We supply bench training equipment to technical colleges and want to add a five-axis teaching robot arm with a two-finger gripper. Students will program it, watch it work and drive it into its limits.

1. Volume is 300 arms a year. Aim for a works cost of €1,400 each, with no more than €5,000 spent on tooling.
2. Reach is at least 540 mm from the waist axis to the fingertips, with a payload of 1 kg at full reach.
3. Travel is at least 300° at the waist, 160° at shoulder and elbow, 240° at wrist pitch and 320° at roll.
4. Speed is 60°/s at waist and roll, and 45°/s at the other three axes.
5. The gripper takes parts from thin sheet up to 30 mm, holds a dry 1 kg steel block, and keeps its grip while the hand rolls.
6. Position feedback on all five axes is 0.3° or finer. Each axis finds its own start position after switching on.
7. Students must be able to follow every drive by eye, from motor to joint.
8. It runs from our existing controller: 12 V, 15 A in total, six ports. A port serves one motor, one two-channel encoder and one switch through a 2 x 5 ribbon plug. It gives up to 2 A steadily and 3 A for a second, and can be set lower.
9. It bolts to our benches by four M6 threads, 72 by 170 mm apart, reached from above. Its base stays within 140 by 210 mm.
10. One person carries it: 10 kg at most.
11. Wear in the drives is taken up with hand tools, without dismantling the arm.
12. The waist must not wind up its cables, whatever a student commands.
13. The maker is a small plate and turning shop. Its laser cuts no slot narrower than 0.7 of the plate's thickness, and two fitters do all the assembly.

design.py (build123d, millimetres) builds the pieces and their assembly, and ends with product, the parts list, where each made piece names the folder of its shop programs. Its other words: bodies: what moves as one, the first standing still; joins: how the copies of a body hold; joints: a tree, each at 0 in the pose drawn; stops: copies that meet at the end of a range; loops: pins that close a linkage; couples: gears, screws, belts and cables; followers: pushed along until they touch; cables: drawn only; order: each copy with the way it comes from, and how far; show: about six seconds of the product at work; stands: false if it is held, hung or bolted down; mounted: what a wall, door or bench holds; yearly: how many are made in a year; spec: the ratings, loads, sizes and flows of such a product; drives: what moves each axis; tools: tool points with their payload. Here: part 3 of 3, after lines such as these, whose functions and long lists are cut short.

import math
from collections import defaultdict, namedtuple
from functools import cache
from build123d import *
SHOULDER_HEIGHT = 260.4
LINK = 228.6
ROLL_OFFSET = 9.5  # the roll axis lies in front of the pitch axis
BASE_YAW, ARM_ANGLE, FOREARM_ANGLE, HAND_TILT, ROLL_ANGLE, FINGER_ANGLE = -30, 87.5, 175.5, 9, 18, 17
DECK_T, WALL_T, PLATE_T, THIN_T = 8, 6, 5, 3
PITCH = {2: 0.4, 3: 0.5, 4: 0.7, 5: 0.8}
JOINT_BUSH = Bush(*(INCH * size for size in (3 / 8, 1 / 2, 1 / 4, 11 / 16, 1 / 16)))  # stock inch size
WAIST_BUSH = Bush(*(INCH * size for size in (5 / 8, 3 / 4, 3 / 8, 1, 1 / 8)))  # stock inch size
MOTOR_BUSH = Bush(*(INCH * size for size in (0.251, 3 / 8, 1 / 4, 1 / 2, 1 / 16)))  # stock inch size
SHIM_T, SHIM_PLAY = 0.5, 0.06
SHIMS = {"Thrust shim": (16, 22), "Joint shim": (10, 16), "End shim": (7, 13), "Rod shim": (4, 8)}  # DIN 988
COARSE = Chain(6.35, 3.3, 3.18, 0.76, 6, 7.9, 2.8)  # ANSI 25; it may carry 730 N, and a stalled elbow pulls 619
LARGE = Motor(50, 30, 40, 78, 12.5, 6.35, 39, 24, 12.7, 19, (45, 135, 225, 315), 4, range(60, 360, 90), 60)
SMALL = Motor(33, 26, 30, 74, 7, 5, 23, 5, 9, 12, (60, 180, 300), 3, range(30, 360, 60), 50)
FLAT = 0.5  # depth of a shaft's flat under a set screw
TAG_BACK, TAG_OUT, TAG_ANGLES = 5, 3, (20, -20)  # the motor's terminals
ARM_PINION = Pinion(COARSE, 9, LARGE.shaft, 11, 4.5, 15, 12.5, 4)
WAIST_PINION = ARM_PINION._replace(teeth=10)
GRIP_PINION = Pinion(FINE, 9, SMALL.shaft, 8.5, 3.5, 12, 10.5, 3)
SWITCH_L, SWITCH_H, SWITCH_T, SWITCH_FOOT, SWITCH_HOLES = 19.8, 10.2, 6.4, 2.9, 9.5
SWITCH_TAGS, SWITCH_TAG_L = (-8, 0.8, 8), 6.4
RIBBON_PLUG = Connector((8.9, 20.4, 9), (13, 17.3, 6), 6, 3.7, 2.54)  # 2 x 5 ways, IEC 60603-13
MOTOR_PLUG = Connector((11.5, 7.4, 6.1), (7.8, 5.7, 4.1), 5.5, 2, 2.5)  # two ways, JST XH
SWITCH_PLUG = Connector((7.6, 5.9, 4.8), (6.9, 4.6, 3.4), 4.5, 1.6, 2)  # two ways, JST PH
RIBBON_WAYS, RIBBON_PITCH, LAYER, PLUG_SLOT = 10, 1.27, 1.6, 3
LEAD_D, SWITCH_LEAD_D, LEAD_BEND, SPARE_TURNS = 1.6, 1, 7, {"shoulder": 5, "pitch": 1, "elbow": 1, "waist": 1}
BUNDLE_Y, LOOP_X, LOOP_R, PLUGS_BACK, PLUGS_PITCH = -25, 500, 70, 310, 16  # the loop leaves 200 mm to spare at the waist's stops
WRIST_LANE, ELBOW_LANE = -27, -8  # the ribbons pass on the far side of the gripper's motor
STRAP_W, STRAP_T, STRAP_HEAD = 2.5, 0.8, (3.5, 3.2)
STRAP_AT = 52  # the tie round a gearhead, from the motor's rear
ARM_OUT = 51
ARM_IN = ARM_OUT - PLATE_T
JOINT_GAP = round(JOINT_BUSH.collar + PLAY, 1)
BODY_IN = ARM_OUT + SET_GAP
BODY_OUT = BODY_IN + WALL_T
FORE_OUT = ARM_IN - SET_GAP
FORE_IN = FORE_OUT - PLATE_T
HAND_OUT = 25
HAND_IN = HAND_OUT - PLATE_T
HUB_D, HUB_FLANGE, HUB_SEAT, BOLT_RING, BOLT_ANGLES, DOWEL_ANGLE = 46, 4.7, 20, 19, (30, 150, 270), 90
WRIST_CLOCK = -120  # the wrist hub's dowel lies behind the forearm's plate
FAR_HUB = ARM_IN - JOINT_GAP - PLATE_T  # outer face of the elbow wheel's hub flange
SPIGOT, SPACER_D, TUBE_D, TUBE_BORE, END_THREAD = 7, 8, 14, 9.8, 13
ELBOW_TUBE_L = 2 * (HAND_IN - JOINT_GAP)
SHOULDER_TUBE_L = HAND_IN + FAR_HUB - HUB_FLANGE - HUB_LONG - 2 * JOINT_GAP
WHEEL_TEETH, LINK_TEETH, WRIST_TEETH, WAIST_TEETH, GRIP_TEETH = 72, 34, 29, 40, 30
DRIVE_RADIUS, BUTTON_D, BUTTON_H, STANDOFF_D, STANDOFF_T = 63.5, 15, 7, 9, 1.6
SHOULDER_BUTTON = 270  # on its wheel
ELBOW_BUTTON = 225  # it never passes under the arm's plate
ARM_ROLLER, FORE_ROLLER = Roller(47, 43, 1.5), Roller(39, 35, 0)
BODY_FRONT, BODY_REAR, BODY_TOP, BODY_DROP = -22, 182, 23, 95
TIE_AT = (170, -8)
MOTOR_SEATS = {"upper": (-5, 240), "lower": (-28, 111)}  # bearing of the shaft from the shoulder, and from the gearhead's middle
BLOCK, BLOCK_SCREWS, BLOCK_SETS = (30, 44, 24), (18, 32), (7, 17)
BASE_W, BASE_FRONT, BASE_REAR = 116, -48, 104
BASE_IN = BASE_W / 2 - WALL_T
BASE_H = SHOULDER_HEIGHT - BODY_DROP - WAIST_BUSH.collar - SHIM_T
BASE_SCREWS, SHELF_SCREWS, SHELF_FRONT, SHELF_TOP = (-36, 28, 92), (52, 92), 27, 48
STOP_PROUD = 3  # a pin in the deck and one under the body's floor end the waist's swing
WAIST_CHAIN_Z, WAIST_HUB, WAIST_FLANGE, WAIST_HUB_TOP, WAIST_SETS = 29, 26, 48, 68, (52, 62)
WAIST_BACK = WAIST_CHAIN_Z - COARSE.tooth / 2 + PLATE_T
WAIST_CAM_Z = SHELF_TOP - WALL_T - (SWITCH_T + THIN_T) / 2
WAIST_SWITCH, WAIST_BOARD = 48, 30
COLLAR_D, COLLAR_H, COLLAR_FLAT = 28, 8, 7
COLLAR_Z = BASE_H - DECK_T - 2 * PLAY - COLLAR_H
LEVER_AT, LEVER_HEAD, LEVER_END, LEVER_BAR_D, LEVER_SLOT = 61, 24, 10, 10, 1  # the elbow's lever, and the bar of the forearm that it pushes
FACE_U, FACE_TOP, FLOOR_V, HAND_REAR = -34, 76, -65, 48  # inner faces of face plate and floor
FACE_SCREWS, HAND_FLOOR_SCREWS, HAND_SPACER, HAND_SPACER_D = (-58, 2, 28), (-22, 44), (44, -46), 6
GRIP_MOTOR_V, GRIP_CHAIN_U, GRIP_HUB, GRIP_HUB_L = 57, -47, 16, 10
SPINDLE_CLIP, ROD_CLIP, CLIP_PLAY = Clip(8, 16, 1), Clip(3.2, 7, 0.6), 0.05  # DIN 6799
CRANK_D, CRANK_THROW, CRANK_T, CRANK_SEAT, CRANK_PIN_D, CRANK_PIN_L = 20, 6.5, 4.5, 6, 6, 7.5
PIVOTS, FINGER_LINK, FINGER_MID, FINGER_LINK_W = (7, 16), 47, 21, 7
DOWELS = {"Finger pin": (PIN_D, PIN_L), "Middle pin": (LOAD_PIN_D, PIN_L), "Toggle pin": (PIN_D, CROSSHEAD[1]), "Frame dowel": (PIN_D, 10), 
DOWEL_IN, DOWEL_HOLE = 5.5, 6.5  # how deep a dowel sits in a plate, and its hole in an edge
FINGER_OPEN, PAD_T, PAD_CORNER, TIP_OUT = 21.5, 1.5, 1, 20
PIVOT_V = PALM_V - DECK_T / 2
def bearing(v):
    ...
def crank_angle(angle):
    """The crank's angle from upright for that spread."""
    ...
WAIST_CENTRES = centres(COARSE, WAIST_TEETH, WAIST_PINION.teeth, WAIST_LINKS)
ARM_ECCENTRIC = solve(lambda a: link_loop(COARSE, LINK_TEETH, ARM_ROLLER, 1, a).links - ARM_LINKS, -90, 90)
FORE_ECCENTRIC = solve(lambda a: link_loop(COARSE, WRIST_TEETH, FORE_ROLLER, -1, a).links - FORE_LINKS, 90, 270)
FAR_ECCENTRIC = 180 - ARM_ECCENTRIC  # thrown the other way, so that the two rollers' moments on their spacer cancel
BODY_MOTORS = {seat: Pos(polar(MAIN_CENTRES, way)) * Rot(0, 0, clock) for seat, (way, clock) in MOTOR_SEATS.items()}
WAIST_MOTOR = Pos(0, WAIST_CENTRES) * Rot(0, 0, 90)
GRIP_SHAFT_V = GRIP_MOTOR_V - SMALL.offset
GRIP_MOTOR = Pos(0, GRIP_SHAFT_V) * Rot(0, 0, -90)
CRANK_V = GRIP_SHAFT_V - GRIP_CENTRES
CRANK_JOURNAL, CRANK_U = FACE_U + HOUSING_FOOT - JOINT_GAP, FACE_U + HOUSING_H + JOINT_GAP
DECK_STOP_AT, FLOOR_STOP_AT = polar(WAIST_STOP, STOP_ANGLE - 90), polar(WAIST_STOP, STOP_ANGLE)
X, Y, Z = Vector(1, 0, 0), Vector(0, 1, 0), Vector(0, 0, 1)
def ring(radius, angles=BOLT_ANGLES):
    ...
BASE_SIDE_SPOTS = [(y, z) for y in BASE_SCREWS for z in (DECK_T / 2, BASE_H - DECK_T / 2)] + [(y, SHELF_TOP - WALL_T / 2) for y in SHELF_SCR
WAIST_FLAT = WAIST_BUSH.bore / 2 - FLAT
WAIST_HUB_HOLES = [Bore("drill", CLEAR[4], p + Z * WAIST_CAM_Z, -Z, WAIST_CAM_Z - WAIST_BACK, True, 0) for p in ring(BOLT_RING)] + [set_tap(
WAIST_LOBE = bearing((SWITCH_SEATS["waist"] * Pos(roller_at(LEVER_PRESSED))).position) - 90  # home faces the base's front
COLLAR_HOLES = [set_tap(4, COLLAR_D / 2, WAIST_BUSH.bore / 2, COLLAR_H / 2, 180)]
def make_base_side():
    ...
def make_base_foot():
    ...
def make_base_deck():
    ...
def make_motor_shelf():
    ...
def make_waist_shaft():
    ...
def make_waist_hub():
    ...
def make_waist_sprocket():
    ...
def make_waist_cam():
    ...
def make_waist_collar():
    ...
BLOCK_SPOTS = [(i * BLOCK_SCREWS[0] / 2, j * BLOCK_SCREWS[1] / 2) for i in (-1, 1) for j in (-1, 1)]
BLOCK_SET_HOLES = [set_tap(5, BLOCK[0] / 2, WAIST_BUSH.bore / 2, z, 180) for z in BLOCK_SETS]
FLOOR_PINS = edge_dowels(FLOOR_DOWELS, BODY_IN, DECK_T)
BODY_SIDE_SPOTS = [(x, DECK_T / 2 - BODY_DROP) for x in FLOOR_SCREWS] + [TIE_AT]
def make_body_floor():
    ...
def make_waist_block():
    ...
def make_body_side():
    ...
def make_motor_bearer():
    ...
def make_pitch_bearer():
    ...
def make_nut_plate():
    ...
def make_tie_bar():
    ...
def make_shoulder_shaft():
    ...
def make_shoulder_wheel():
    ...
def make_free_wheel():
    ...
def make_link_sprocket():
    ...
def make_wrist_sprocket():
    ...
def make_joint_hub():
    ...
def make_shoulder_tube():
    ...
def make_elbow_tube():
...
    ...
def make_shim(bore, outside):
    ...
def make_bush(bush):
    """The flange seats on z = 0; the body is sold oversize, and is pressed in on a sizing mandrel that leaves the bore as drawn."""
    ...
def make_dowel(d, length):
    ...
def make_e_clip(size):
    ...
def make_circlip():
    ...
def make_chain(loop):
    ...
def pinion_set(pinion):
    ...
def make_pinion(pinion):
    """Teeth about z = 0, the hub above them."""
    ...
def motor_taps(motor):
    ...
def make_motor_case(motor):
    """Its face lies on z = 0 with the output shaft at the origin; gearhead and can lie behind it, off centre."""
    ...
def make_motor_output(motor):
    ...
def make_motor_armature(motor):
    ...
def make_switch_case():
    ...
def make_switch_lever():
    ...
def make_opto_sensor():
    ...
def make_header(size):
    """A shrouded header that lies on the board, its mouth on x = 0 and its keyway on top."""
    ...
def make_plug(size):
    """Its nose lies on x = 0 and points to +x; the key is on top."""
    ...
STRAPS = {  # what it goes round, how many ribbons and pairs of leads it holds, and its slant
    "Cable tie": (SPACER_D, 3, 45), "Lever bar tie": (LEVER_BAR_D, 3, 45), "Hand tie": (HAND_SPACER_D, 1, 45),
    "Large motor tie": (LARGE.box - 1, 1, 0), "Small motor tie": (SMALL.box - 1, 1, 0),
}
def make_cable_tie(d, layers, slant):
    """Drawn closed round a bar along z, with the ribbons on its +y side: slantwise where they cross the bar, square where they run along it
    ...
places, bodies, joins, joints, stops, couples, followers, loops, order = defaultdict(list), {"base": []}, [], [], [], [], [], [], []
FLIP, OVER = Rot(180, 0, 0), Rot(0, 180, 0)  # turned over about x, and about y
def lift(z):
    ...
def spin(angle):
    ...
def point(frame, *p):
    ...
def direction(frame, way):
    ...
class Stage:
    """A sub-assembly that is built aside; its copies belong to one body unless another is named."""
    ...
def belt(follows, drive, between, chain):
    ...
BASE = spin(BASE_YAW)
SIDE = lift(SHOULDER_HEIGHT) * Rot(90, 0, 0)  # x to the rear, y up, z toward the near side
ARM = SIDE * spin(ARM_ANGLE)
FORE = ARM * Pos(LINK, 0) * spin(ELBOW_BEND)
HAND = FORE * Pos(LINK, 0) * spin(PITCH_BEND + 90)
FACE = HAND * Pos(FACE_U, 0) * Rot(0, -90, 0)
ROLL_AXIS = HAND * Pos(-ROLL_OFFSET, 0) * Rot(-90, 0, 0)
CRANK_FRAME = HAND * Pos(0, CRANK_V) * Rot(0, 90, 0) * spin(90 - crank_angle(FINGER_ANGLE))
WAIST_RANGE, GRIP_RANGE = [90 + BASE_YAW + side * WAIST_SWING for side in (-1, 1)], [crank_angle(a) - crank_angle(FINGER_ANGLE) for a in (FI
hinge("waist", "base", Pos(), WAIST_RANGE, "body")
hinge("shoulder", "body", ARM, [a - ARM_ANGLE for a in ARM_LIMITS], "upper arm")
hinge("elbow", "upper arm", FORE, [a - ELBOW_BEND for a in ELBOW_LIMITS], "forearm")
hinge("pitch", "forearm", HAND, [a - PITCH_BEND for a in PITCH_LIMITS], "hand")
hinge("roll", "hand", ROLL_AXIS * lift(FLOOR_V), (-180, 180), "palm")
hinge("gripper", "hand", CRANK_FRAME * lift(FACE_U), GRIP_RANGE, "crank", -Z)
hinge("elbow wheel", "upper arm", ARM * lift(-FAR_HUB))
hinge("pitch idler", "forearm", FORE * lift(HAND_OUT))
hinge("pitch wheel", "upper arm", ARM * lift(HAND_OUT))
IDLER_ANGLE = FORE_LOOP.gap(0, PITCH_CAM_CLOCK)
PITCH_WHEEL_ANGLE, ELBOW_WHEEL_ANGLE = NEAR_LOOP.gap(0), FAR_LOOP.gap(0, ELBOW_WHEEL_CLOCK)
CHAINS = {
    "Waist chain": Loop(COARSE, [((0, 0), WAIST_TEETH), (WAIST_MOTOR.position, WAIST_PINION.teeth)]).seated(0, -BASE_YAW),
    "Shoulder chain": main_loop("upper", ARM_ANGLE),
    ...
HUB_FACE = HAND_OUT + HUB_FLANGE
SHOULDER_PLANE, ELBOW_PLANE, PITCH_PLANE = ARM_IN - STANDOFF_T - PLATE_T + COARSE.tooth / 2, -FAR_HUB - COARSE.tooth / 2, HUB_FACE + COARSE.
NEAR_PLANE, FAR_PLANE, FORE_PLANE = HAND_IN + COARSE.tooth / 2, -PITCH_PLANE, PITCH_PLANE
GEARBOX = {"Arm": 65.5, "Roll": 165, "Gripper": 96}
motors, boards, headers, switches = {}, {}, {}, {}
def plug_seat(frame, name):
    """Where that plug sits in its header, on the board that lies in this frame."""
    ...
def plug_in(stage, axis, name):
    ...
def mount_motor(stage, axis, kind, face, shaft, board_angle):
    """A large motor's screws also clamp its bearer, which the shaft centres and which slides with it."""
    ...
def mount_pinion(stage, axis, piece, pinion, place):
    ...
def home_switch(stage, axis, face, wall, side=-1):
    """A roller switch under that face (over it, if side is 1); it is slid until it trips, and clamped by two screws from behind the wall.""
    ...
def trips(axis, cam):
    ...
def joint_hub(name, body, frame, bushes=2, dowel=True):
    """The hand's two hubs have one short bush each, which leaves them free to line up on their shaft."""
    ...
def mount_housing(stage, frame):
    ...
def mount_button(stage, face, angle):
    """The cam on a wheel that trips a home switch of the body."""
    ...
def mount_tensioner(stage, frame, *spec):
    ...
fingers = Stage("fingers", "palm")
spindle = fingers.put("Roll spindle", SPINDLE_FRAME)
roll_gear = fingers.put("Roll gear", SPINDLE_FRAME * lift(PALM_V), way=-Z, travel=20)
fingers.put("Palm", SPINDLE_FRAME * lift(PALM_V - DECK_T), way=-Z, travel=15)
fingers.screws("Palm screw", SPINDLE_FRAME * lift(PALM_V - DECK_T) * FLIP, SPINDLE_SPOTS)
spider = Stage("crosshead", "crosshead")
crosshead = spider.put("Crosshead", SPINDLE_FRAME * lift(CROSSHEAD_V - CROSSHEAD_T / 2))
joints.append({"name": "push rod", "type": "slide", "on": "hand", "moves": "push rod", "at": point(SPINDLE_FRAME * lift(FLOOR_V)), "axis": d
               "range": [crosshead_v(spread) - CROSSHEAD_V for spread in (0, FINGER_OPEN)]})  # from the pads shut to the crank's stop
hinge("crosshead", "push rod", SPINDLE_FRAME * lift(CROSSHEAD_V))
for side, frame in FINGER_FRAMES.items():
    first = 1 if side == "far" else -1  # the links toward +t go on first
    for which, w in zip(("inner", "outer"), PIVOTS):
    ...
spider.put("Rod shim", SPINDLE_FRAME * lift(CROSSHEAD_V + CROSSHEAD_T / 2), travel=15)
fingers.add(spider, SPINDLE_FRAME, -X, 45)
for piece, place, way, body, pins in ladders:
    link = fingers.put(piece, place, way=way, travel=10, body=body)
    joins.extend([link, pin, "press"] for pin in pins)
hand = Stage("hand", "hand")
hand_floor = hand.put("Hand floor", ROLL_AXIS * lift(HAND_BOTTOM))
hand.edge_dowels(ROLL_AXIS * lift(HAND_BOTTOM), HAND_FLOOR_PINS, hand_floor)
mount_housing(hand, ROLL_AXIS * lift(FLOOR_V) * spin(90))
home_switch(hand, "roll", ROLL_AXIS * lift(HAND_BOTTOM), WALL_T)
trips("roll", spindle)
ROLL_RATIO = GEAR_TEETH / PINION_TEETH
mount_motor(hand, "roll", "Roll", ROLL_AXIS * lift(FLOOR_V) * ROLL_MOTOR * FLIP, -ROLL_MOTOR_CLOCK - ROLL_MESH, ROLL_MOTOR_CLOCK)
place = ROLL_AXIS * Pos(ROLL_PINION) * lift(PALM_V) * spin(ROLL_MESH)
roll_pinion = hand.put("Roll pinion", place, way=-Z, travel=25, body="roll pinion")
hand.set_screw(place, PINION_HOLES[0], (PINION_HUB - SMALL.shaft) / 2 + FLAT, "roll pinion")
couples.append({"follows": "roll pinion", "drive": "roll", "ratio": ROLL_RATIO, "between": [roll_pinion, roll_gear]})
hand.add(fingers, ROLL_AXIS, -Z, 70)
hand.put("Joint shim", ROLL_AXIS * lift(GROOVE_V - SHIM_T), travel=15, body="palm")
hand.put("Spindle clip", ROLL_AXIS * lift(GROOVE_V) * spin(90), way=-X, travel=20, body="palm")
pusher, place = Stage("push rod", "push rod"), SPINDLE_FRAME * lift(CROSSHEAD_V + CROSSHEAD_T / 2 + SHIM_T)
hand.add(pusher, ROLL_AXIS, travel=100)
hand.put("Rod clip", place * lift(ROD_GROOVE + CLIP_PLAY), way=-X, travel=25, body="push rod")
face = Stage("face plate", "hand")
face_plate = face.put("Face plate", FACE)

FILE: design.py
stop_pin = face.put("Hub dowel", FACE * Pos(GRIP_STOP_AT) * lift(WALL_T - DOWEL_IN), travel=10, join=(face_plate, "press"))
mount_housing(face, FACE * Pos(0, CRANK_V) * FLIP)
face.put("Crank shaft", CRANK_FRAME, travel=45, body="crank")
loops.append({"between": ["push rod", "crank"], "type": "slot", "at": point(CRANK_FRAME, CRANK_THROW, 0, -ROLL_OFFSET), "axis": direction(CRANK_FRAME, Z), "along": direction(HAND, Z)})
place = CRANK_FRAME * lift(CRANK_JOURNAL) * FLIP
gripper_sprocket = face.put("Gripper sprocket", place, travel=20, body="crank")
face.set_screw(place, GRIP_SPROCKET_HOLES[0], (GRIP_HUB - CRANK_SEAT) / 2 + FLAT, "crank")
stops.append({"joint": "gripper", "at": GRIP_RANGE[0], "between": [gripper_sprocket, stop_pin]})
angle = CHAINS["Gripper chain"].gap(1, 60)
mount_motor(face, "gripper", "Gripper", FACE * GRIP_MOTOR, angle + 90, 180)
pinion = mount_pinion(face, "gripper", "Gripper pinion", GRIP_PINION, FACE * Pos(0, GRIP_SHAFT_V, FACE_U - GRIP_CHAIN_U) * spin(angle))
belt("gripper pinion", "gripper", [pinion, gripper_sprocket], face.chain("Gripper chain", FACE * lift(FACE_U - GRIP_CHAIN_U)))
hand.put("Hand side", HAND * lift(-HAND_OUT), way=-Z, travel=20)
hand.screws("Hand screw", HAND * lift(-HAND_OUT) * OVER, [(-u, v) for u, v in HAND_SIDE_SPOTS[len(FACE_SCREWS):-1]])
hand.add(face, FACE, travel=110)
hand_spacer = hand.put("Hand spacer", HAND * Pos(HAND_SPACER), travel=45)
hand.screws("Hand screw", HAND * lift(-HAND_OUT) * OVER, [(-u, v) for u, v in HAND_SIDE_SPOTS[: len(FACE_SCREWS)] + [HAND_SPACER]])
hand.put("Hand side", HAND * lift(HAND_IN), travel=20)
hand.screws("Hand screw", HAND * lift(HAND_OUT), HAND_SIDE_SPOTS)
hand.add(joint_hub("far wrist hub", "hand", HAND * OVER * lift(HAND_OUT), bushes=1, dowel=False), HAND, -Z, 15)
hand.screws("Hub screw", HAND * OVER * lift(HUB_FACE), ring(BOLT_RING))
frame = HAND * spin(WRIST_CLOCK)
hand.add(joint_hub("near wrist hub", "hand", frame * lift(HAND_OUT), bushes=1), HAND, travel=15)
wrist_sprocket = hand.put("Wrist sprocket", frame * lift(HUB_FACE), travel=15)
hand.screws("Sprocket screw", frame * lift(HUB_FACE + PLATE_T), ring(BOLT_RING))

# ---- Forearm, stacked up from its far plate
fore = Stage("forearm", "forearm")
fore.bush("Joint bush", FORE * lift(-FORE_OUT) * FLIP, fore.put("Forearm plate", FORE * lift(-FORE_OUT)))
fore.put("Elbow shaft", FORE, travel=100, body="upper arm")
fore.shim(FORE * lift(-FORE_IN))
fore.end_shim(FORE * Pos(LINK, 0, SHIM_T - FORE_IN))
fore.put("Wrist shaft", FORE * Pos(LINK, 0), travel=15)
lever_bar = fore.put("Lever bar", FORE * Pos(LEVER_AT, 0), travel=15)
for station in (LEVER_AT, LINK):
    fore.end_screw(FORE * Pos(station, 0, -FORE_OUT) * FLIP)
fore_spacers = fore.put("Forearm spacer", *[FORE * Pos(p) for p in SPACER_SPOTS], travel=15)
fore.screws("Frame screw", FORE * lift(-FORE_OUT) * FLIP, SPACER_SPOTS)
frame = FORE * spin(LEVER_CLOCK) * FLIP * lift(HAND_OUT)
stack = joint_hub("elbow drive", "forearm", frame)
elbow_sprocket = stack.put("Link sprocket", frame * lift(HUB_FLANGE), travel=15)
stack.put("Elbow lever", frame * lift(-PLATE_T) * spin(LEVER_CLOCK), way=-Z, travel=15)
stack.screws("Sprocket screw", frame * lift(-PLATE_T) * OVER, ring(BOLT_RING))
fore.add(stack, FORE, travel=100)
fore.put("Elbow tube", FORE * lift(-ELBOW_TUBE_L / 2), travel=75, body="upper arm")
frame = FORE * spin(IDLER_ANGLE) * lift(HAND_OUT)
stack = joint_hub("pitch idler", "pitch idler", frame)
idler_sprocket = stack.put("Link sprocket", frame * lift(-PLATE_T), way=-Z, travel=15)
idler_feed = stack.put("Wrist sprocket", frame * lift(HUB_FLANGE), travel=15)
pitch_cam = stack.put("Pitch cam", frame * lift(HUB_FLANGE + PLATE_T), travel=15)
stack.screws("Idler screw", frame * lift(HUB_FLANGE + PLATE_T + THIN_T), ring(BOLT_RING))
fore.add(stack, FORE, travel=45)
mount_tensioner(fore, FORE, "forearm roller", "forearm", "Forearm roller", FORE_ROLLER, FORE * Pos(SPACER_SPOTS[0]), FORE_ECCENTRIC, FORE_PLANE, 1)
fore.add(hand, FORE, travel=100)
fore.shim(FORE * lift(FORE_IN - SHIM_T))
fore.end_shim(FORE * Pos(LINK, 0, FORE_IN))
cover = Stage("near forearm plate", "forearm")
cover.bush("Joint bush", FORE * lift(FORE_OUT), cover.put("Forearm plate", FORE * lift(FORE_IN)))
home_switch(cover, "pitch", FORE * lift(FORE_IN), PLATE_T)
trips("pitch", pitch_cam)
fore.add(cover, FORE, travel=25)
fore.screws("Frame screw", FORE * lift(FORE_OUT), SPACER_SPOTS)
for station in (LEVER_AT, LINK):
    fore.end_screw(FORE * Pos(station, 0, FORE_OUT))
for side in (Pos(), FLIP):
    fore.end_shim(FORE * side * lift(ARM_IN), "upper arm")
belt("pitch idler", "pitch", [idler_feed, wrist_sprocket], fore.chain("Forearm chain", FORE * lift(FORE_PLANE)))

# ---- Upper arm, likewise
arm = Stage("upper arm", "upper arm")
arm.bush("Joint bush", ARM * lift(-ARM_OUT) * FLIP, arm.put("Arm plate", ARM * lift(-ARM_OUT)))
arm.put("Shoulder shaft", SIDE, travel=120, body="body")
arm_spacers = arm.put("Arm spacer", *[ARM * Pos(p) for p in SPACER_SPOTS], travel=15)
arm.screws("Frame screw", ARM * lift(-ARM_OUT) * FLIP, SPACER_SPOTS)
frame = ARM * spin(ELBOW_WHEEL_ANGLE) * lift(-FAR_HUB)
stack = joint_hub("elbow wheel", "elbow wheel", frame)
elbow_wheel = stack.put("Free wheel", frame * OVER, travel=15)
elbow_feed = stack.put("Link sprocket", frame * lift(HUB_FLANGE + PLATE_T) * OVER, way=-Z, travel=15)
stack.screws("Wheel screw", frame * OVER * lift(PLATE_T), ring(BOLT_RING))
elbow_button = mount_button(stack, frame * OVER * lift(PLATE_T), ELBOW_BUTTON)
arm.add(stack, ARM, travel=115)
arm.put("Shoulder tube", ARM * lift(HAND_IN - JOINT_GAP - SHOULDER_TUBE_L), travel=95, body="body")
frame = ARM * spin(PITCH_WHEEL_ANGLE) * lift(HAND_OUT)
stack = joint_hub("pitch wheel", "pitch wheel", frame)
pitch_wheel = stack.put("Free wheel", frame * lift(HUB_FLANGE), travel=15)
pitch_feed = stack.put("Link sprocket", frame * lift(-PLATE_T), way=-Z, travel=15)
stack.screws("Wheel screw", frame * lift(HUB_FLANGE + PLATE_T), ring(BOLT_RING))
arm.add(stack, ARM, travel=50)
for count in (2, 1):
    arm.shim(ARM * lift(ARM_IN - STANDOFF_T - PLATE_T - count * SHIM_T))
for name, angle, plane in (("far roller", FAR_ECCENTRIC, FAR_PLANE), ("near roller", ARM_ECCENTRIC, NEAR_PLANE)):
    mount_tensioner(arm, ARM, name, "upper arm", "Arm roller", ARM_ROLLER, ARM * Pos(SPACER_SPOTS[1]), angle, plane, -1)
arm.add(fore, ARM, travel=110)
arm.end_screw(ARM * Pos(LINK, 0, -ARM_OUT) * FLIP)
stack, frame = Stage("shoulder wheel", "upper arm"), ARM * lift(ARM_IN - STANDOFF_T)
shoulder_wheel = stack.put("Shoulder wheel", frame * lift(-PLATE_T))
stack.bush("Joint bush", frame, shoulder_wheel)
shoulder_button = mount_button(stack, frame, SHOULDER_BUTTON)
stack.put("Drive pin", frame * Pos(DRIVE_RADIUS, 0, -PLATE_T), way=-Z, travel=15, join=(shoulder_wheel, "press"))
stack.put("Wheel standoff", frame * Pos(DRIVE_RADIUS, 0), travel=10)
arm.add(stack, ARM, travel=30)
cover = Stage("near arm plate", "upper arm")
cover.bush("Joint bush", ARM * lift(ARM_OUT), cover.put("Arm plate", ARM * lift(ARM_IN)))
arm.add(cover, ARM, travel=25)
arm.screws("Frame screw", ARM * lift(ARM_OUT), SPACER_SPOTS)
for station in (DRIVE_RADIUS, LINK):
    arm.end_screw(ARM * Pos(station, 0, ARM_OUT))
for side in (Pos(), FLIP):
    arm.end_shim(ARM * side * lift(BODY_IN), "body")
belt("elbow wheel", "elbow", [elbow_feed, elbow_sprocket], arm.chain("Elbow arm chain", ARM * lift(FAR_PLANE)))
belt("pitch wheel", "pitch idler", [pitch_feed, idler_sprocket], arm.chain("Pitch arm chain", ARM * lift(NEAR_PLANE)))

# ---- Base
robot = Stage("robot", "base")
foot = robot.put("Base foot", BASE)
robot.bush("Waist bush", BASE * lift(DECK_T), foot)
WALLS = [BASE * Pos(x, 0) * Location(Plane.YZ) for x in (-BASE_W / 2, BASE_IN)]
robot.put("Base side", WALLS[0], way=-Z, travel=15)
robot.screws("Base screw", WALLS[0] * OVER, [(-y, z) for y, z in BASE_SIDE_SPOTS if z < DECK_T])
post = Stage("waist shaft", "body")
post.put("Waist hub", Pos())
waist_sprocket = post.put("Waist sprocket", lift(WAIST_BACK - PLATE_T), way=-Z, travel=15)
waist_cam = post.put("Waist cam", lift(WAIST_CAM_Z) * spin(WAIST_LOBE), travel=40)
post.screws("Base screw", lift(WAIST_CAM_Z + THIN_T), ring(BOLT_RING))
post.put("Waist shaft", Pos(), travel=75)
for tap in WAIST_HUB_HOLES[-2:]:
    post.set_screw(Pos(), tap, WAIST_HUB / 2 - WAIST_FLAT)
place = lift(COLLAR_Z)
post.put("Waist collar", place, travel=60)
post.set_screw(place, COLLAR_HOLES[0], COLLAR_D / 2 - WAIST_FLAT)
robot.add(post, travel=170)
shelf, angle = Stage("shelf", "base"), CHAINS["Waist chain"].gap(1, 90)
shelf.put("Motor shelf", BASE * lift(SHELF_TOP - WALL_T))
home_switch(shelf, "waist", BASE * lift(SHELF_TOP - WALL_T), WALL_T)
trips("waist", waist_cam)
mount_motor(shelf, "waist", "Arm", BASE * lift(SHELF_TOP) * WAIST_MOTOR * FLIP, 90 - angle, WAIST_BOARD - 90)
pinion = mount_pinion(shelf, "waist", "Waist pinion", WAIST_PINION, BASE * Pos(0, WAIST_CENTRES, WAIST_CHAIN_Z) * spin(angle) * FLIP)
plug_in(shelf, "waist", "Switch")
robot.add(shelf, BASE, Y, 90)
deck = Stage("deck", "base")
deck_plate = deck.put("Base deck", BASE * lift(BASE_H - DECK_T))
deck.bush("Waist bush", BASE * lift(BASE_H), deck_plate)
deck_pin = deck.put("Stop dowel", BASE * Pos(DECK_STOP_AT) * lift(BASE_H + STOP_PROUD) * FLIP, way=-Z, travel=10, join=(deck_plate, "press"))
robot.add(deck, travel=50)
robot.screws("Base screw", WALLS[0] * OVER, [(-y, z) for y, z in BASE_SIDE_SPOTS if z > DECK_T])
belt("waist pinion", "waist", [pinion, waist_sprocket], robot.chain("Waist chain", BASE * lift(WAIST_CHAIN_Z)))
robot.put("Base side", WALLS[1], travel=15)
robot.screws("Base screw", WALLS[1] * lift(WALL_T), BASE_SIDE_SPOTS)

# ---- Body
robot.body, FLOOR = "body", lift(SHOULDER_HEIGHT - BODY_DROP)
robot.put("Thrust shim", FLOOR * lift(-SHIM_T), travel=40)
floor = Stage("body floor", "body")
floor_plate = floor.put("Body floor", FLOOR)
floor.edge_dowels(FLOOR, FLOOR_PINS, floor_plate)
floor_pin = floor.put("Stop dowel", FLOOR * Pos(FLOOR_STOP_AT) * lift(-STOP_PROUD), way=-Z, travel=10, join=(floor_plate, "press"))
stops += [{"joint": "waist", "at": end, "between": [floor_pin, deck_pin]} for end in WAIST_RANGE]
robot.add(floor, travel=40)
robot.put("Waist block", FLOOR * lift(DECK_T), travel=30)
robot.screws("Block screw", FLOOR * lift(DECK_T + BLOCK[2]), BLOCK_SPOTS)
for tap in BLOCK_SET_HOLES:
    robot.set_screw(FLOOR * lift(DECK_T), tap, BLOCK[0] / 2 - WAIST_FLAT)
BODY_DRIVES = {  # motor seat, side, board's angle, chain, its plane, the wheel and its joint
    "elbow": ("lower", -1, 30, "Elbow motor chain", ELBOW_PLANE, elbow_wheel, "elbow wheel"),
    "pitch": ("lower", 1, -60, "Pitch motor chain", PITCH_PLANE, pitch_wheel, "pitch wheel"),
    "shoulder": ("upper", 1, -150, "Shoulder chain", SHOULDER_PLANE, shoulder_wheel, "shoulder"),
}
sides, pinions = {-1: Stage("far body side", "body"), 1: Stage("near body side", "body")}, {}
sides[-1].put("Body side", SIDE * lift(-BODY_OUT))
sides[1].put("Body side", SIDE * lift(BODY_IN))
for axis, side, button in (("shoulder", 1, shoulder_button), ("elbow", -1, elbow_button)):
    home_switch(sides[side], axis, SIDE * lift(side * BODY_IN), WALL_T, -side)
    trips(axis, button)
for axis, (seat, side, board_angle, chain, plane, _, _) in BODY_DRIVES.items():
    angle, inward = CHAINS[chain].gap(1), FLIP if side > 0 else Pos()
    mount_motor(sides[side], axis, "Arm", SIDE * BODY_MOTORS[seat] * lift(side * BODY_OUT) * inward, side * (MOTOR_SEATS[seat][1] - angle), board_angle)
    place = SIDE * Pos(BODY_MOTORS[seat].position) * lift(plane) * spin(angle)
    pinions[axis] = mount_pinion(sides[side], axis, "Arm pinion", ARM_PINION, place * inward)
robot.add(sides[-1], SIDE, -Z, 60)
tie_bar = robot.put("Tie bar", SIDE * Pos(TIE_AT), travel=15)
robot.screws("Frame screw", SIDE * lift(-BODY_OUT) * OVER, [(-x, y) for x, y in BODY_SIDE_SPOTS])
robot.add(arm, SIDE, path=[Z * DECK_T, Y * 120])
robot.end_screw(SIDE * lift(-BODY_OUT) * FLIP)
robot.add(sides[1], SIDE, travel=60)
robot.screws("Frame screw", SIDE * lift(BODY_OUT), BODY_SIDE_SPOTS)
robot.end_screw(SIDE * lift(BODY_OUT))
for axis, (_, _, _, chain, plane, wheel, joint) in BODY_DRIVES.items():
    belt(f"{axis} pinion", joint, [pinions[axis], wheel], robot.chain(chain, SIDE * lift(plane)))
for axis in ("shoulder", "elbow", "pitch", "roll"):
    plug_in(robot, axis, "Switch")


# ================================================================ wiring
Station = namedtuple("Station", "body at across heading")


def stations(body, frame, *points, across=Z, heading=None):
    return [Station(body, Vector(point(frame, *p)), Vector(direction(frame, across)), heading and Vector(direction(frame, heading)).normalized()) for p in points]


def headings(route):
    """At each station, the tangent of the circle through it and its neighbours."""
    chords = [(b.at - a.at) / (b.at - a.at).length ** 2 for a, b in zip(route, route[1:])]
    return [s.heading or (a + b).normalized() for s, a, b in zip(route, chords[:1] + chords, chords + chords[-1:])]


def beside(route, offset):
    """The same way, moved sideways, with no half twist from one station to the next."""
    moved, last = [], route[0].across
    for s, h in zip(route, headings(route)):
        side = (s.across - h * s.across.dot(h)).normalized()
        last = side * math.copysign(1, side.dot(last))
        moved.append(s._replace(at=s.at + last * offset, heading=h))
    return moved


def cable(d, finish, route):
    return {"d": d, "finish": finish, "through": [[s.body, list(s.at), list(h)] for s, h in zip(route, headings(route))]}


def can_frame(axis):
    """A motor's own frame: z runs from its rear to its face, and y points to its board."""
    motor, face = motors[axis][2:]
    can = face * Pos(-motor.offset, 0, -motor.length)
    return can * spin(bearing((can.inverse() * boards[axis][1]).position) - 90)

def from_plug(axis):
    """A ribbon leaves its plug toward the motor."""
    body, frame = boards[axis]
    return stations(body, plug_seat(frame, "Ribbon"), (PLUG_SLOT - RIBBON_PLUG.plug[0], 0, RIBBON_PLUG.plug[2]), across=Y, heading=Z)


def tied_down(axis):
    """From its plug a ribbon bends down onto the gearhead and runs under the tie there, which takes every pull."""
    body, can, route = boards[axis][0], can_frame(axis), from_plug(axis)
    start, lying = (can.inverse() * Pos(route[0].at)).position, (motors[axis][2].box - 1 + LAYER) / 2
    bend = start.Y - lying
    for angle in (45, 90):
        route += stations(body, can * Pos(start + Z * bend) * Rot(-angle, 0, 0), (0, 0, -bend), across=X, heading=-Y)
    return route + stations(body, can, (0, lying, STRAP_AT + STRAP_W), across=X, heading=Z)


def on_bar(bar, layer, heading=X, reach=SPACER_D):
    """A ribbon that is tied on the +y side of a bar."""
    piece, body, frame = TIES[bar]
    return stations(body, frame, *[(end * heading.X * reach, STRAPS[piece][0] / 2 + LAYER * (layer + 0.5), 0) for end in (-1, 1)], heading=heading)


def down_the_arm(layer, start=0):
    """Over the forearm's bars, round the outside of the elbow, past the arm's rear spacer and behind the shoulder, with slack at each joint."""
    off, tube = LAYER * layer, TUBE_D / 2 + 6 + LAYER * layer
    route = on_bar(fore_spacers[0], layer) + on_bar(lever_bar, layer) + stations("forearm", FORE, (25, -tube + 1, ELBOW_LANE / 2), (2, -tube, 0))
    route += stations("upper arm", ARM, (LINK, -tube, 0), (LINK - 40, -14 - off, 0)) + on_bar(arm_spacers[0], 2 - layer, heading=-X) + stations("upper arm", ARM, (40, -14 - off, 0))
    return (route + stations("body", SIDE, (tube + 2, -4, 0), (40 + off, -50 + off, 0), (95, -48 + off, 0), (140, -22 + off, 0)) + on_bar(tie_bar, layer))[start:]


def over_tie_bar(layer):
    return stations("body", SIDE * Pos(TIE_AT), (19 + LAYER * layer, -8, 0), (19 + LAYER * layer, -50, -BUNDLE_Y / 2))


def hanging(layer):
    """From the body's rear the ribbons hang down in one stack."""
    frame = Pos(Vector(1, 0, 1).normalized() * LAYER * (layer - 3) + Y * BUNDLE_Y)
    return stations("body", frame, (195, 0, 160), (218, 0, 117), across=Y) + stations("base", frame, (305, 0, 44), across=Y) + on_the_bench(layer)


def on_the_bench(layer):
    """A loop that gives the waist its slack, and the plug that goes into the controller's port."""
    middle = Pos(LOOP_X, BUNDLE_Y - LOOP_R, RIBBON_PLUG.plug[1] / 2)
    loop = [s for angle in (90, 0, -90) for s in stations("base", middle * spin(angle), (LOOP_R - LAYER * (layer - 3), 0, 0), heading=-Y)]
    place = middle * Location(Plane((-PLUGS_BACK, PLUGS_PITCH * (layer - 3) - LOOP_R, 0), x_dir=-Y, z_dir=-X)) * Pos(RIBBON_PLUG.plug[0] - PLUG_SLOT, 0)
    robot.put("Ribbon plug", place, way=Y, travel=20, body="base")
    return loop + stations("base", place, (PLUG_SLOT - RIBBON_PLUG.plug[0], 0, 0), across=Y, heading=Z)


def round_the_rear(axis, side, layer):
    """From a lower motor to the rear edge of the body's side."""
    way = stations("body", SIDE, (152, -46, side * 70), (178, -52, side * 67), across=Y) + stations("body", SIDE, (196, -68, side * 45), across=X + Z * side)
    return tied_down(axis) + way


def into_plug(axis, name, way, side):
    """The end of a lead in one of a small plug's two ways (-1 or 1), after a quarter turn from that side of the plug."""
    size, (body, frame) = SOCKETS[name][0], boards[axis]
    back = plug_seat(frame, name) * Pos(-size.plug[0], way * size.pitch / 2, size.plug[2] / 2)
    bend = LEAD_BEND - side.Y * way * size.pitch / 2
    return stations(body, back * Pos(side * bend), (-bend, 0, 0), heading=-side) + stations(body, back, (0, 0, 0), heading=X)


def motor_leads(axis):
    """Soldered to the tags before the motor is fitted, they lie round the can to their plug, and the red one's spare length is wound on it."""
    body, can, (motor, face) = boards[axis][0], can_frame(axis), motors[axis][2:]
    tags, radius = bearing(Vector(direction(can.inverse() * face, X))), motor.can / 2 + LEAD_D / 2 + 0.6
    for angle, way, finish, turns in zip(TAG_ANGLES, (1, -1), ("black plastic", RED), (0, SPARE_TURNS.get(axis, 0))):
        end = into_plug(axis, "Motor", way, Z)
        sweep = (-tags - 80) % 360 + 80 - angle + 360 * turns
        top, count = motor.length - motor.box_l - 3 if turns else (can.inverse() * Pos(end[-1].at)).position.Z, max(1, round(sweep / 45))
        route = stations(body, can * spin(tags + angle), (motor.can / 2 + TAG_OUT, 0, TAG_BACK), heading=Z)
        route += stations(body, can * spin(tags + angle), (radius + 2, 0, top - 10)) if turns else []
        for k in range(1, count + 1):
            route += stations(body, can * spin(tags + angle + sweep * k / count), (radius, 0, top - (LEAD_D + 0.4) * sweep / 360 * k / count * (turns > 0)), heading=Y)
        yield cable(LEAD_D, finish, route + end)


def switch_leads(axis, route):
    """Soldered to the switch's common and open tags before it is fitted, they end in a plug at the board."""
    for tag, way in zip(SWITCH_TAGS, (-1, 1)):
        start = stations(*switches[axis][1:], (tag, -SWITCH_FOOT - SWITCH_TAG_L, SWITCH_T / 2), heading={"roll": Z - Y / 2, "pitch": -Z - Y / 2}.get(axis, -Y))
        yield cable(SWITCH_LEAD_D, GREY, start + beside(route, SWITCH_LEAD_D * way / 2) + into_plug(axis, "Switch", way, Y))


TIES = {  # by what each is tied to
    hand_spacer: ("Hand tie", "hand", HAND * Pos(HAND_SPACER) * spin(90)),
    fore_spacers[0]: ("Cable tie", "forearm", FORE * Pos(SPACER_SPOTS[0]) * lift(WRIST_LANE) * spin(180)),
    lever_bar: ("Lever bar tie", "forearm", FORE * Pos(LEVER_AT, 0, ELBOW_LANE) * spin(180)),
    arm_spacers[0]: ("Cable tie", "upper arm", ARM * Pos(SPACER_SPOTS[0])),
    tie_bar: ("Cable tie", "body", SIDE * Pos(TIE_AT)),
}
TIES |= {case: ("Large motor tie" if motor is LARGE else "Small motor tie", boards[axis][0], can_frame(axis) * lift(STRAP_AT)) for axis, (case, _, motor, _) in motors.items() if axis != "roll"}
for bar, (piece, body, frame) in TIES.items():
    robot.steps.append({"put": [tie := robot.copy(piece, frame, body)], "in_place": "tied"})
    joins.append([tie, bar, "tie"])
RED, GREY = "#d8452a plastic", "#7d8088 plastic"
RIBBONS = [
    tied_down("waist") + stations("base", BASE, (31, 80, 59), across=X - Y * 2) + stations("base", BASE, (39, 98, 56), across=X - Y / 2) + stations("base", BASE, (48, 118, 44), (62, 122, 26), (76, 102, 11), (80, 60, 8))
    + stations("base", Pos(), (150, -12, 8), (260, BUNDLE_Y, 8)) + on_the_bench(0),
    from_plug("roll") + on_bar(hand_spacer, 0, heading=-X, reach=7) + stations("hand", HAND, (47, -61.5, 0), (53, -72, -2), (52, -102, -8), (69, -123, -13), (92, -99, -19), (87, -51, -25), (78, -6, -29), (78, 27, -29), (96, 34, -28))
    + down_the_arm(0) + over_tie_bar(0) + hanging(1),
    tied_down("gripper") + stations("hand", HAND, (-23, 83, 0), (-15, 95, -2), (0, 99, -8)) + stations("hand", HAND, (15, 92, -21), across=Z + Y) + stations("hand", HAND, (30, 79, -32), (52, 72, -33), across=X + Y)
    + stations("hand", HAND, (80, 59, -32), across=Z + Y) + stations("hand", HAND, (106, 35, -28)) + down_the_arm(1) + over_tie_bar(1) + hanging(2),
    round_the_rear("elbow", -1, 3) + hanging(3),
    tied_down("shoulder") + stations("body", SIDE, (149, 30, 71), (176, 13, 68), across=X + Y) + stations("body", SIDE, (194, -22, 52), (196, -60, 34), across=X + Z) + hanging(4),
    round_the_rear("pitch", 1, 5) + hanging(5),
]


def between_the_bearers(side):
    """From a switch inside the body's side, round its rear edge."""
    return stations("body", SIDE, *[(x, y, side * 50) for x, y in ((82, -72), (87, -56), (97, -42), (125, -37), (180, -36))], (187, -35, side * 57), across=Y)


SWITCH_WAYS = {
    "waist": stations("base", BASE, (47, 62, 37), (47, 92, 37), (47, 109, 45), (48, 103, 62), (48, 70, 80), across=X),
    "shoulder": between_the_bearers(1) + stations("body", SIDE, (180, -22, 72), (165, 16, 92), across=Y),
    "elbow": between_the_bearers(-1) + stations("body", SIDE, (176, -27, -69), (130, -17, -78), (104, -28, -97), across=Y),
    "pitch": stations("forearm", FORE, (53.5, -4, 24), (55, -9, 15), (64, -14, 9), (77, -16, 3), across=Y) + down_the_arm(2, 2) + stations("body", SIDE, (188, -3, 16), (190, -30, 50), (180, -48, 75), (164, -56, 94), across=Y),
    "roll": stations("hand", HAND, (-41.5, -63, 4), (-41, -54, 4), (-35, -46, 6)) + stations("hand", HAND, (-27, -36, 14), (-12, -25, 18.3), (20, -24, 18.3), (42, -25, 19), across=Y),
}
# The controller, in its own cabinet, holds the mains, the fuses, the earth and the stop switch; nothing on the arm is above 12 V.
# Supply: 12 V, 15 A for the motors (12.2 A with all six at their peak), cut by its stop switch; 5 V, 0.5 A for the encoders, which keep counting.
# Each of the six motors has one port of the controller (a current-limiting H-bridge, a two-channel counter, a switch input), one ten-way ribbon and one board.
# A port holds its motor to the current in MOTOR_AMPS, and allows half as much again for a second: waist, shoulder and elbow 2 and 3 A, roll 0.45 and 0.68 A, gripper 0.35 and 0.53 A. Pitch is held to 2 A even at its peak, to spare the forearm's chain.
# The gripper's motor, stalled at 0.35 A, gives its rated torque and sheds under 1 W. On a wrong port, a resettable fuse of 0.5 A on its board cuts a small motor off.
# Ribbon, 26 AWG, 2.5 A a way: 1 ground, 2 encoder A, 3 +5 V, 4 encoder B, 5 ground, 6 home switch, 7 and 8 motor -, 9 and 10 motor +; at the peak a motor way carries 1.5 A.
# A red and a black lead (22 AWG) from the motor's tags, and a pair from the axis's home switch, each end in a keyed plug on the board.
# The gripper has no switch and finds its ends by stalling, shut on its pads and open on its stop pin; there are no brakes.
cables = [cable(RIBBON_PITCH, GREY, beside(route, RIBBON_PITCH * (k - (RIBBON_WAYS - 1) / 2))) for route in RIBBONS for k in range(RIBBON_WAYS)]
cables += [lead for axis in motors for lead in motor_leads(axis)]
cables += [lead for axis, route in SWITCH_WAYS.items() for lead in switch_leads(axis, route)]
order.extend(robot.steps)


def copies(piece, shape):
    return [place * shape for place in places[piece]]


if __name__ == "__main__":
    assembly = Compound(children=[
        *copies("Arm motor armature", make_motor_armature(LARGE)),  # Arm motor armature
        *copies("Arm motor case", make_motor_case(LARGE)),  # Arm motor case
        *copies("Arm motor output", make_motor_output(LARGE)),  # Arm motor output
        *copies("Arm pinion", make_pinion(ARM_PINION)),  # Arm pinion
        *copies("Arm plate", make_arm_plate()),  # Arm plate
        *copies("Arm roller", make_arm_roller()),  # Arm roller
        *copies("Arm spacer", make_arm_spacer()),  # Arm spacer
        *copies("Base deck", make_base_deck()),  # Base deck
        *copies("Base foot", make_base_foot()),  # Base foot
        *copies("Base screw", make_screw("Base screw")),  # Base screw
        *copies("Base side", make_base_side()),  # Base side
        *copies("Block screw", make_screw("Block screw")),  # Block screw
        *copies("Board screw", make_screw("Board screw")),  # Board screw
        *copies("Body floor", make_body_floor()),  # Body floor
        *copies("Body side", make_body_side()),  # Body side
        *copies("Button screw", make_screw("Button screw")),  # Button screw
        *copies("Cable tie", make_cable_tie(*STRAPS["Cable tie"])),  # Cable tie
        *copies("Cam button", make_cam_button()),  # Cam button
        *copies("Circlip", make_circlip()),  # Circlip
        *copies("Crank shaft", make_crank_shaft()),  # Crank shaft
        *copies("Crosshead", make_crosshead()),  # Crosshead
        *copies("Disc hub", make_disc_hub()),  # Disc hub
        *copies("Drive pin", make_drive_pin()),  # Drive pin
        *copies("Eccentric", make_eccentric()),  # Eccentric
        *copies("Elbow arm chain", make_chain(CHAINS["Elbow arm chain"])),  # Elbow arm chain
        *copies("Elbow lever", make_elbow_lever()),  # Elbow lever
        *copies("Elbow motor chain", make_chain(CHAINS["Elbow motor chain"])),  # Elbow motor chain
        *copies("Elbow shaft", make_elbow_shaft()),  # Elbow shaft
        *copies("Elbow tube", make_elbow_tube()),  # Elbow tube
        *copies("Encoder board", make_encoder_board()),  # Encoder board
        *copies("End shim", make_shim(*SHIMS["End shim"])),  # End shim
        *copies("Face plate", make_face_plate()),  # Face plate
        *copies("Finger pad", make_finger_pad()),  # Finger pad
        *copies("Finger pin", make_dowel(*DOWELS["Finger pin"])),  # Finger pin
        *copies("Finger tip", make_finger_tip()),  # Finger tip
        *copies("Forearm chain", make_chain(CHAINS["Forearm chain"])),  # Forearm chain
        *copies("Forearm plate", make_forearm_plate()),  # Forearm plate
        *copies("Forearm roller", make_forearm_roller()),  # Forearm roller
        *copies("Forearm spacer", make_forearm_spacer()),  # Forearm spacer
        *copies("Frame dowel", make_dowel(*DOWELS["Frame dowel"])),  # Frame dowel
        *copies("Frame screw", make_screw("Frame screw")),  # Frame screw
        *copies("Free wheel", make_free_wheel()),  # Free wheel
        *copies("Gripper chain", make_chain(CHAINS["Gripper chain"])),  # Gripper chain
        *copies("Gripper motor armature", make_motor_armature(SMALL)),  # Gripper motor armature
        *copies("Gripper motor case", make_motor_case(SMALL)),  # Gripper motor case
        *copies("Gripper motor output", make_motor_output(SMALL)),  # Gripper motor output
        *copies("Gripper pinion", make_pinion(GRIP_PINION)),  # Gripper pinion
        *copies("Gripper sprocket", make_gripper_sprocket()),  # Gripper sprocket
        *copies("Guard bracket", make_guard_bracket()),  # Guard bracket
        *copies("Hand board", make_hand_board()),  # Hand board
        *copies("Hand floor", make_hand_floor()),  # Hand floor
        *copies("Hand screw", make_screw("Hand screw")),  # Hand screw
        *copies("Hand side", make_hand_side()),  # Hand side
        *copies("Hand spacer", make_hand_spacer()),  # Hand spacer
        *copies("Hand tie", make_cable_tie(*STRAPS["Hand tie"])),  # Hand tie
        *copies("Hub dowel", make_dowel(*DOWELS["Hub dowel"])),  # Hub dowel
        *copies("Hub screw", make_screw("Hub screw")),  # Hub screw
        *copies("Idler screw", make_screw("Idler screw")),  # Idler screw
        *copies("Inner finger link", make_inner_finger_link()),  # Inner finger link
        *copies("Joint bush", make_bush(JOINT_BUSH)),  # Joint bush
        *copies("Joint hub", make_joint_hub()),  # Joint hub
        *copies("Joint shim", make_shim(*SHIMS["Joint shim"])),  # Joint shim
        *copies("Large bracket", make_large_bracket()),  # Large bracket
        *copies("Large disc", make_large_disc()),  # Large disc
        *copies("Large motor screw", make_screw("Large motor screw")),  # Large motor screw
        *copies("Large motor tie", make_cable_tie(*STRAPS["Large motor tie"])),  # Large motor tie
        *copies("Lever bar", make_lever_bar()),  # Lever bar
        *copies("Lever bar tie", make_cable_tie(*STRAPS["Lever bar tie"])),  # Lever bar tie
        *copies("Link sprocket", make_link_sprocket()),  # Link sprocket
        *copies("Middle pin", make_dowel(*DOWELS["Middle pin"])),  # Middle pin
        *copies("Motor bearer", make_motor_bearer()),  # Motor bearer
        *copies("Motor bush", make_bush(MOTOR_BUSH)),  # Motor bush
        *copies("Motor header", make_header(MOTOR_PLUG)),  # Motor header
        *copies("Motor plug", make_plug(MOTOR_PLUG)),  # Motor plug
        *copies("Motor shelf", make_motor_shelf()),  # Motor shelf
        *copies("Nut plate", make_nut_plate()),  # Nut plate
        *copies("Opto sensor", make_opto_sensor()),  # Opto sensor
        *copies("Outer finger link", make_outer_finger_link()),  # Outer finger link
        *copies("Palm", make_palm()),  # Palm
        *copies("Palm screw", make_screw("Palm screw")),  # Palm screw
        *copies("Pitch arm chain", make_chain(CHAINS["Pitch arm chain"])),  # Pitch arm chain
        *copies("Pitch bearer", make_pitch_bearer()),  # Pitch bearer
        *copies("Pitch cam", make_pitch_cam()),  # Pitch cam
        *copies("Pitch motor chain", make_chain(CHAINS["Pitch motor chain"])),  # Pitch motor chain
        *copies("Pitch motor screw", make_screw("Pitch motor screw")),  # Pitch motor screw
        *copies("Push rod", make_push_rod()),  # Push rod
        *copies("Ribbon header", make_header(RIBBON_PLUG)),  # Ribbon header
        *copies("Ribbon plug", make_plug(RIBBON_PLUG)),  # Ribbon plug
        *copies("Rod clip", make_e_clip(ROD_CLIP)),  # Rod clip
        *copies("Rod shim", make_shim(*SHIMS["Rod shim"])),  # Rod shim
        *copies("Roll gear", make_roll_gear()),  # Roll gear
        *copies("Roll motor armature", make_motor_armature(SMALL)),  # Roll motor armature
        *copies("Roll motor case", make_motor_case(SMALL)),  # Roll motor case
        *copies("Roll motor output", make_motor_output(SMALL)),  # Roll motor output
        *copies("Roll pinion", make_roll_pinion()),  # Roll pinion
        *copies("Roll spindle", make_roll_spindle()),  # Roll spindle
        *copies("Set screw M3", make_screw("Set screw M3")),  # Set screw M3
        *copies("Set screw M4", make_screw("Set screw M4")),  # Set screw M4
        *copies("Set screw M5", make_screw("Set screw M5")),  # Set screw M5
        *copies("Shoulder chain", make_chain(CHAINS["Shoulder chain"])),  # Shoulder chain
        *copies("Shoulder shaft", make_shoulder_shaft()),  # Shoulder shaft
        *copies("Shoulder tube", make_shoulder_tube()),  # Shoulder tube
        *copies("Shoulder wheel", make_shoulder_wheel()),  # Shoulder wheel
        *copies("Small bracket", make_small_bracket()),  # Small bracket
        *copies("Small disc", make_small_disc()),  # Small disc
        *copies("Small motor screw", make_screw("Small motor screw")),  # Small motor screw
        *copies("Small motor tie", make_cable_tie(*STRAPS["Small motor tie"])),  # Small motor tie
        *copies("Small washer", make_ring(*SMALL_WASHER)),  # Small washer
        *copies("Spindle clip", make_e_clip(SPINDLE_CLIP)),  # Spindle clip
        *copies("Spindle housing", make_spindle_housing()),  # Spindle housing
        *copies("Sprocket screw", make_screw("Sprocket screw")),  # Sprocket screw
        *copies("Stop dowel", make_dowel(*DOWELS["Stop dowel"])),  # Stop dowel
        *copies("Switch case", make_switch_case()),  # Switch case
        *copies("Switch header", make_header(SWITCH_PLUG)),  # Switch header
        *copies("Switch lever", make_switch_lever()),  # Switch lever
        *copies("Switch plug", make_plug(SWITCH_PLUG)),  # Switch plug
        *copies("Switch screw", make_screw("Switch screw")),  # Switch screw
        *copies("Thrust shim", make_shim(*SHIMS["Thrust shim"])),  # Thrust shim
        *copies("Tie bar", make_tie_bar()),  # Tie bar
        *copies("Toggle", make_toggle()),  # Toggle
        *copies("Toggle pin", make_dowel(*DOWELS["Toggle pin"])),  # Toggle pin
        *copies("Waist block", make_waist_block()),  # Waist block
        *copies("Waist bush", make_bush(WAIST_BUSH)),  # Waist bush
        *copies("Waist cam", make_waist_cam()),  # Waist cam
        *copies("Waist chain", make_chain(CHAINS["Waist chain"])),  # Waist chain
        *copies("Waist collar", make_waist_collar()),  # Waist collar
        *copies("Waist hub", make_waist_hub()),  # Waist hub
        *copies("Waist pinion", make_pinion(WAIST_PINION)),  # Waist pinion
        *copies("Waist shaft", make_waist_shaft()),  # Waist shaft
        *copies("Waist sprocket", make_waist_sprocket()),  # Waist sprocket
        *copies("Washer", make_ring(*WASHER)),  # Washer
        *copies("Wheel screw", make_screw("Wheel screw")),  # Wheel screw
        *copies("Wheel standoff", make_wheel_standoff()),  # Wheel standoff
        *copies("Wrist shaft", make_wrist_shaft()),  # Wrist shaft
        *copies("Wrist sprocket", make_wrist_sprocket()),  # Wrist sprocket
        *copies("Yoke", make_yoke()),  # Yoke
    ])

ALUMINIUM, STEEL, SHAFT_STEEL, BRASS = "aluminium 6061-T6", "free-cutting steel 11SMnPb30", "stainless steel 303", "brass C360"
MADE = {
    (ALUMINIUM, "#96938c anodised aluminium"): "Base side, Base foot, Base deck, Motor shelf, Waist hub, Waist sprocket, Waist cam, Waist collar, Body floor, Waist block, Body side, Tie bar, "
    "Shoulder wheel, Free wheel, Link sprocket, Wrist sprocket, Joint hub, Shoulder tube, Elbow tube, Wheel standoff, Cam button, Eccentric, Arm plate, Forearm plate, Arm spacer, "
    "Forearm spacer, Lever bar, Elbow lever, Pitch cam, Hand side, Face plate, Hand floor, Hand spacer, Spindle housing, Gripper sprocket, Palm, Finger tip, Inner finger link, "
    "Outer finger link, Toggle, Crosshead, Motor bearer, Pitch bearer, Large bracket, Small bracket, Guard bracket, Large disc, Small disc, Disc hub",
    (SHAFT_STEEL, "stainless steel"): "Waist shaft, Shoulder shaft, Elbow shaft, Wrist shaft, Drive pin",
    ("stainless steel 304", "stainless steel"): "Nut plate",
    (STEEL, "blackened steel"): "Roll spindle, Roll pinion, Crank shaft",
    (BRASS, "brass"): "Roll gear, Push rod, Yoke",
    ("acetal (POM)", "light grey plastic"): "Arm roller, Forearm roller",
    ("rubber NBR", "black rubber"): "Finger pad",
    ("FR4", "#4c6a30 plastic"): "Encoder board, Hand board",
}


def threads(bores):
    return [{"male": False, "d": b.d, "pitch": PITCH[b.d], "from": list(b.at), "to": list(b.at + b.along * b.depth)} for b in bores]


def bought(name, material, finish, grams, **more):
    return {"bought": name, "material": material, "finish": finish, "grams": grams, **more}


pieces = {name: {"folder": name.lower().replace(" ", "_"), "material": material, "finish": finish} for (material, finish), names in MADE.items() for name in names.split(", ")}
pieces |= {name: {"bought": f"{s.standard} M{s.d}x{s.length}", "finish": "blackened steel"} for name, s in SCREWS.items()}
pieces["Switch screw"] = bought("button head socket screw with flange, M2 x 14, flange 5", "stainless steel 304", "stainless steel", 0.4,
                                threads=[{"male": True, "d": 2, "pitch": PITCH[2], "from": [0, 0, 0], "to": [0, 0, -SCREWS["Switch screw"].length]}])
pieces |= {"Washer": {"bought": "ISO7089 M4"}, "Small washer": {"bought": "ISO7089 M3"}, "Spindle clip": {"bought": f"DIN6799 {SPINDLE_CLIP.groove}"}, "Rod clip": {"bought": f"DIN6799 {ROD_CLIP.groove}"}}
for name, (d, length) in DOWELS.items():
    pieces[name] = bought(f"hardened dowel pin DIN 6325 {d} x {length}", "hardened steel, 60 HRC", "steel", round(0.0062 * d * d * length, 1))
for name, (bore, outside) in SHIMS.items():
    pieces[name] = bought(f"shim ring {bore} x {outside} x {SHIM_T}, steel, DIN 988", "steel", "steel", round(0.0062 * (outside**2 - bore**2) * SHIM_T, 1))
for name, b, grams in (("Joint bush", JOINT_BUSH, 3.5), ("Waist bush", WAIST_BUSH, 10), ("Motor bush", MOTOR_BUSH, 2)):
    pieces[name] = bought(f"flanged sintered bush {b.bore:.4g} x {b.outside:g} x {b.length:g}, flange {b.flange:.3g} x {b.collar:.2g}", "sintered bronze SINT-A50, oil-soaked", "bronze", grams)
for name, loop in CHAINS.items():
    count, coarse = round(loop.links), loop.chain is COARSE
    pieces[name] = bought(f"roller chain ANSI {25 if coarse else 15}, simplex, {count} pitches", "steel", "nickel" if name in ("Forearm chain", "Gripper chain") else "blackened steel", round(count * (0.88 if coarse else 0.36)))
for name, p, grams in (("Arm pinion", ARM_PINION, 14), ("Waist pinion", WAIST_PINION, 15), ("Gripper pinion", GRIP_PINION, 8)):
    pieces[name] = bought(f"sprocket for {p.chain.pitch:.2f} mm chain, {p.teeth} teeth, bore {p.bore}, tapped M{p.screw}", "steel C45", "steel", grams, threads=threads([pinion_set(p)]))
MOTOR_VOLTS = 12
MOTOR_TORQUE, MOTOR_AMPS = {"Arm": 2.1, "Roll": 0.6, "Gripper": 0.35}, {"Arm": 2, "Roll": 0.45, "Gripper": 0.35}  # N m at the output, steadily, and the current for it
for kind, motor, grams, finish in (("Arm", LARGE, (400, 25, 105), "#77775f paint"), ("Roll", SMALL, (150, 8, 45), "#8d8268 paint"), ("Gripper", SMALL, (145, 8, 45), "#8d8268 paint")):
    name = f"DC motor {motor.can} mm, {MOTOR_VOLTS} V, {MOTOR_AMPS[kind]} A, with spur gearbox {GEARBOX[kind]}:1, {MOTOR_TORQUE[kind]} N m, and rear shaft"
    pieces[f"{kind} motor case"] = bought(name, "steel", finish, grams[0], threads=threads(motor_taps(motor)))
    pieces[f"{kind} motor output"] = bought(name, "steel", "steel", grams[1])
    pieces[f"{kind} motor armature"] = bought(name, "steel", "steel", grams[2])
SWITCH = "home switch, snap-action changeover with roller arm, 19.8 x 10.2 x 6.4, 5 A"
pieces |= {
    "Circlip": bought("shaft circlip DIN 471 25 x 1.2, groove 23.9 x 1.3", "spring steel", "blackened spring steel", 1.9, flexible=True),
    "Switch case": bought(SWITCH, "pbt", "black plastic", 1.6),
    "Switch lever": bought(SWITCH, "stainless steel 301", "stainless steel", 0.25),
    "Opto sensor": bought("two-channel slotted opto sensor, 5 V, 40 mA", "PC", "#77735e plastic", 4),
    "Ribbon header": bought("box header 2 x 5, 2.54 mm, angled, keyed, 2.5 A a pin", "pbt", "#8a8168 plastic", 1.6),
    "Ribbon plug": bought("IDC ribbon socket 2 x 5, 2.54 mm, keyed, 2.5 A a pin", "pbt", "#4f7fa8 plastic", 1.8),
    "Motor header": bought("shrouded header 1 x 2, 2.5 mm, angled, keyed, 3 A a pin", "PA6", "#b9ab88 plastic", 0.4),
    "Motor plug": bought("crimp socket 1 x 2, 2.5 mm, keyed, 3 A a pin", "PA6", "#b9ab88 plastic", 0.2),
    "Switch header": bought("shrouded header 1 x 2, 2 mm, angled, keyed, 2 A a pin", "PA6", "#b9ab88 plastic", 0.2),
    "Switch plug": bought("crimp socket 1 x 2, 2 mm, keyed, 2 A a pin", "PA6", "#b9ab88 plastic", 0.1),
}
for name, (d, _, _) in STRAPS.items():
    length = 100 if d < 20 else 200
    pieces[name] = bought(f"nylon strap tie {STRAP_W} x {length}, cut off flush", "PA6", "light grey plastic", length / 400, flexible=True)


def drive(joint, kind, ratio, stages, speed, surge=1.5, **more):
    """What the gearmotor gives at the joint; each stage passes 92 %, and for a second its port's current limit allows 'surge' times as much."""
    rated = round(MOTOR_TORQUE[kind] * ratio * 0.92**stages, 1)
    return {"joint": joint, "by": list(motors[joint][:2]), "rated": rated, "peak": round(surge * rated, 1), "speed": speed, "brake": False, **more}


ARM_RATIO = WHEEL_TEETH / ARM_PINION.teeth
AT_THE_BENCH = {"shoulder": 72, "elbow": -15, "pitch": -66}
LIFT = 40

OPEN, GRIPPING = (round(crank_angle(angle) - crank_angle(FINGER_ANGLE)) for angle in (FINGER_OPEN - 0.5, 3))
product = {
    "name": "Five-axis teaching robot arm",
    "yearly": 300,
    "pieces": pieces,
    "bodies": bodies,
    "joins": joins,
    "joints": joints,
    "stops": stops,
    "loops": loops,
    "couples": couples,  # each chain is counted on the link that it runs along; on the body, the elbow's and the pitch's wheels turn by the shoulder's angle too
    "followers": followers,
    "drives": [
        drive("waist", "Arm", WAIST_TEETH / WAIST_PINION.teeth, 1, 60),
        drive("shoulder", "Arm", ARM_RATIO, 1, 45),
        drive("elbow", "Arm", ARM_RATIO, 2, 45, **{"with": "shoulder"}),
        drive("pitch", "Arm", ARM_RATIO, 3, 45, surge=1, **{"with": "elbow"}),  # its motor turns with the shoulder as well
        drive("roll", "Roll", ROLL_RATIO, 1, 60),
        drive("gripper", "Gripper", GRIP_TEETH / GRIP_PINION.teeth, 1, 100),
    ],
    "tools": [{"on": "Palm-1", "at": point(ROLL_AXIS * lift(PIVOT_V - FINGER_LINK)), "payload_kg": 1}],
    "cables": cables,
    "order": order,
    "show": [
        {"move": {**AT_THE_BENCH, "roll": -90, "gripper": OPEN}, "seconds": 1.6},
        {"move": {"gripper": GRIPPING}, "seconds": 0.9},
        {"move": {"waist": 45, "shoulder": AT_THE_BENCH["shoulder"] - LIFT, "elbow": AT_THE_BENCH["elbow"] + LIFT, "roll": 0}, "seconds": 1.5},
        {"move": {**AT_THE_BENCH, "waist": 90, "roll": 90}, "seconds": 1.5},
        {"move": {"gripper": OPEN}, "seconds": 0.9},
        {"move": {"waist": 0, "shoulder": 0, "elbow": 0, "pitch": 0, "roll": 0, "gripper": 0}, "seconds": 1.6},
    ],
    "stands": False,
    "mounted": [foot],
    "spec": {"grams": 8800, "volts": MOTOR_VOLTS},
}
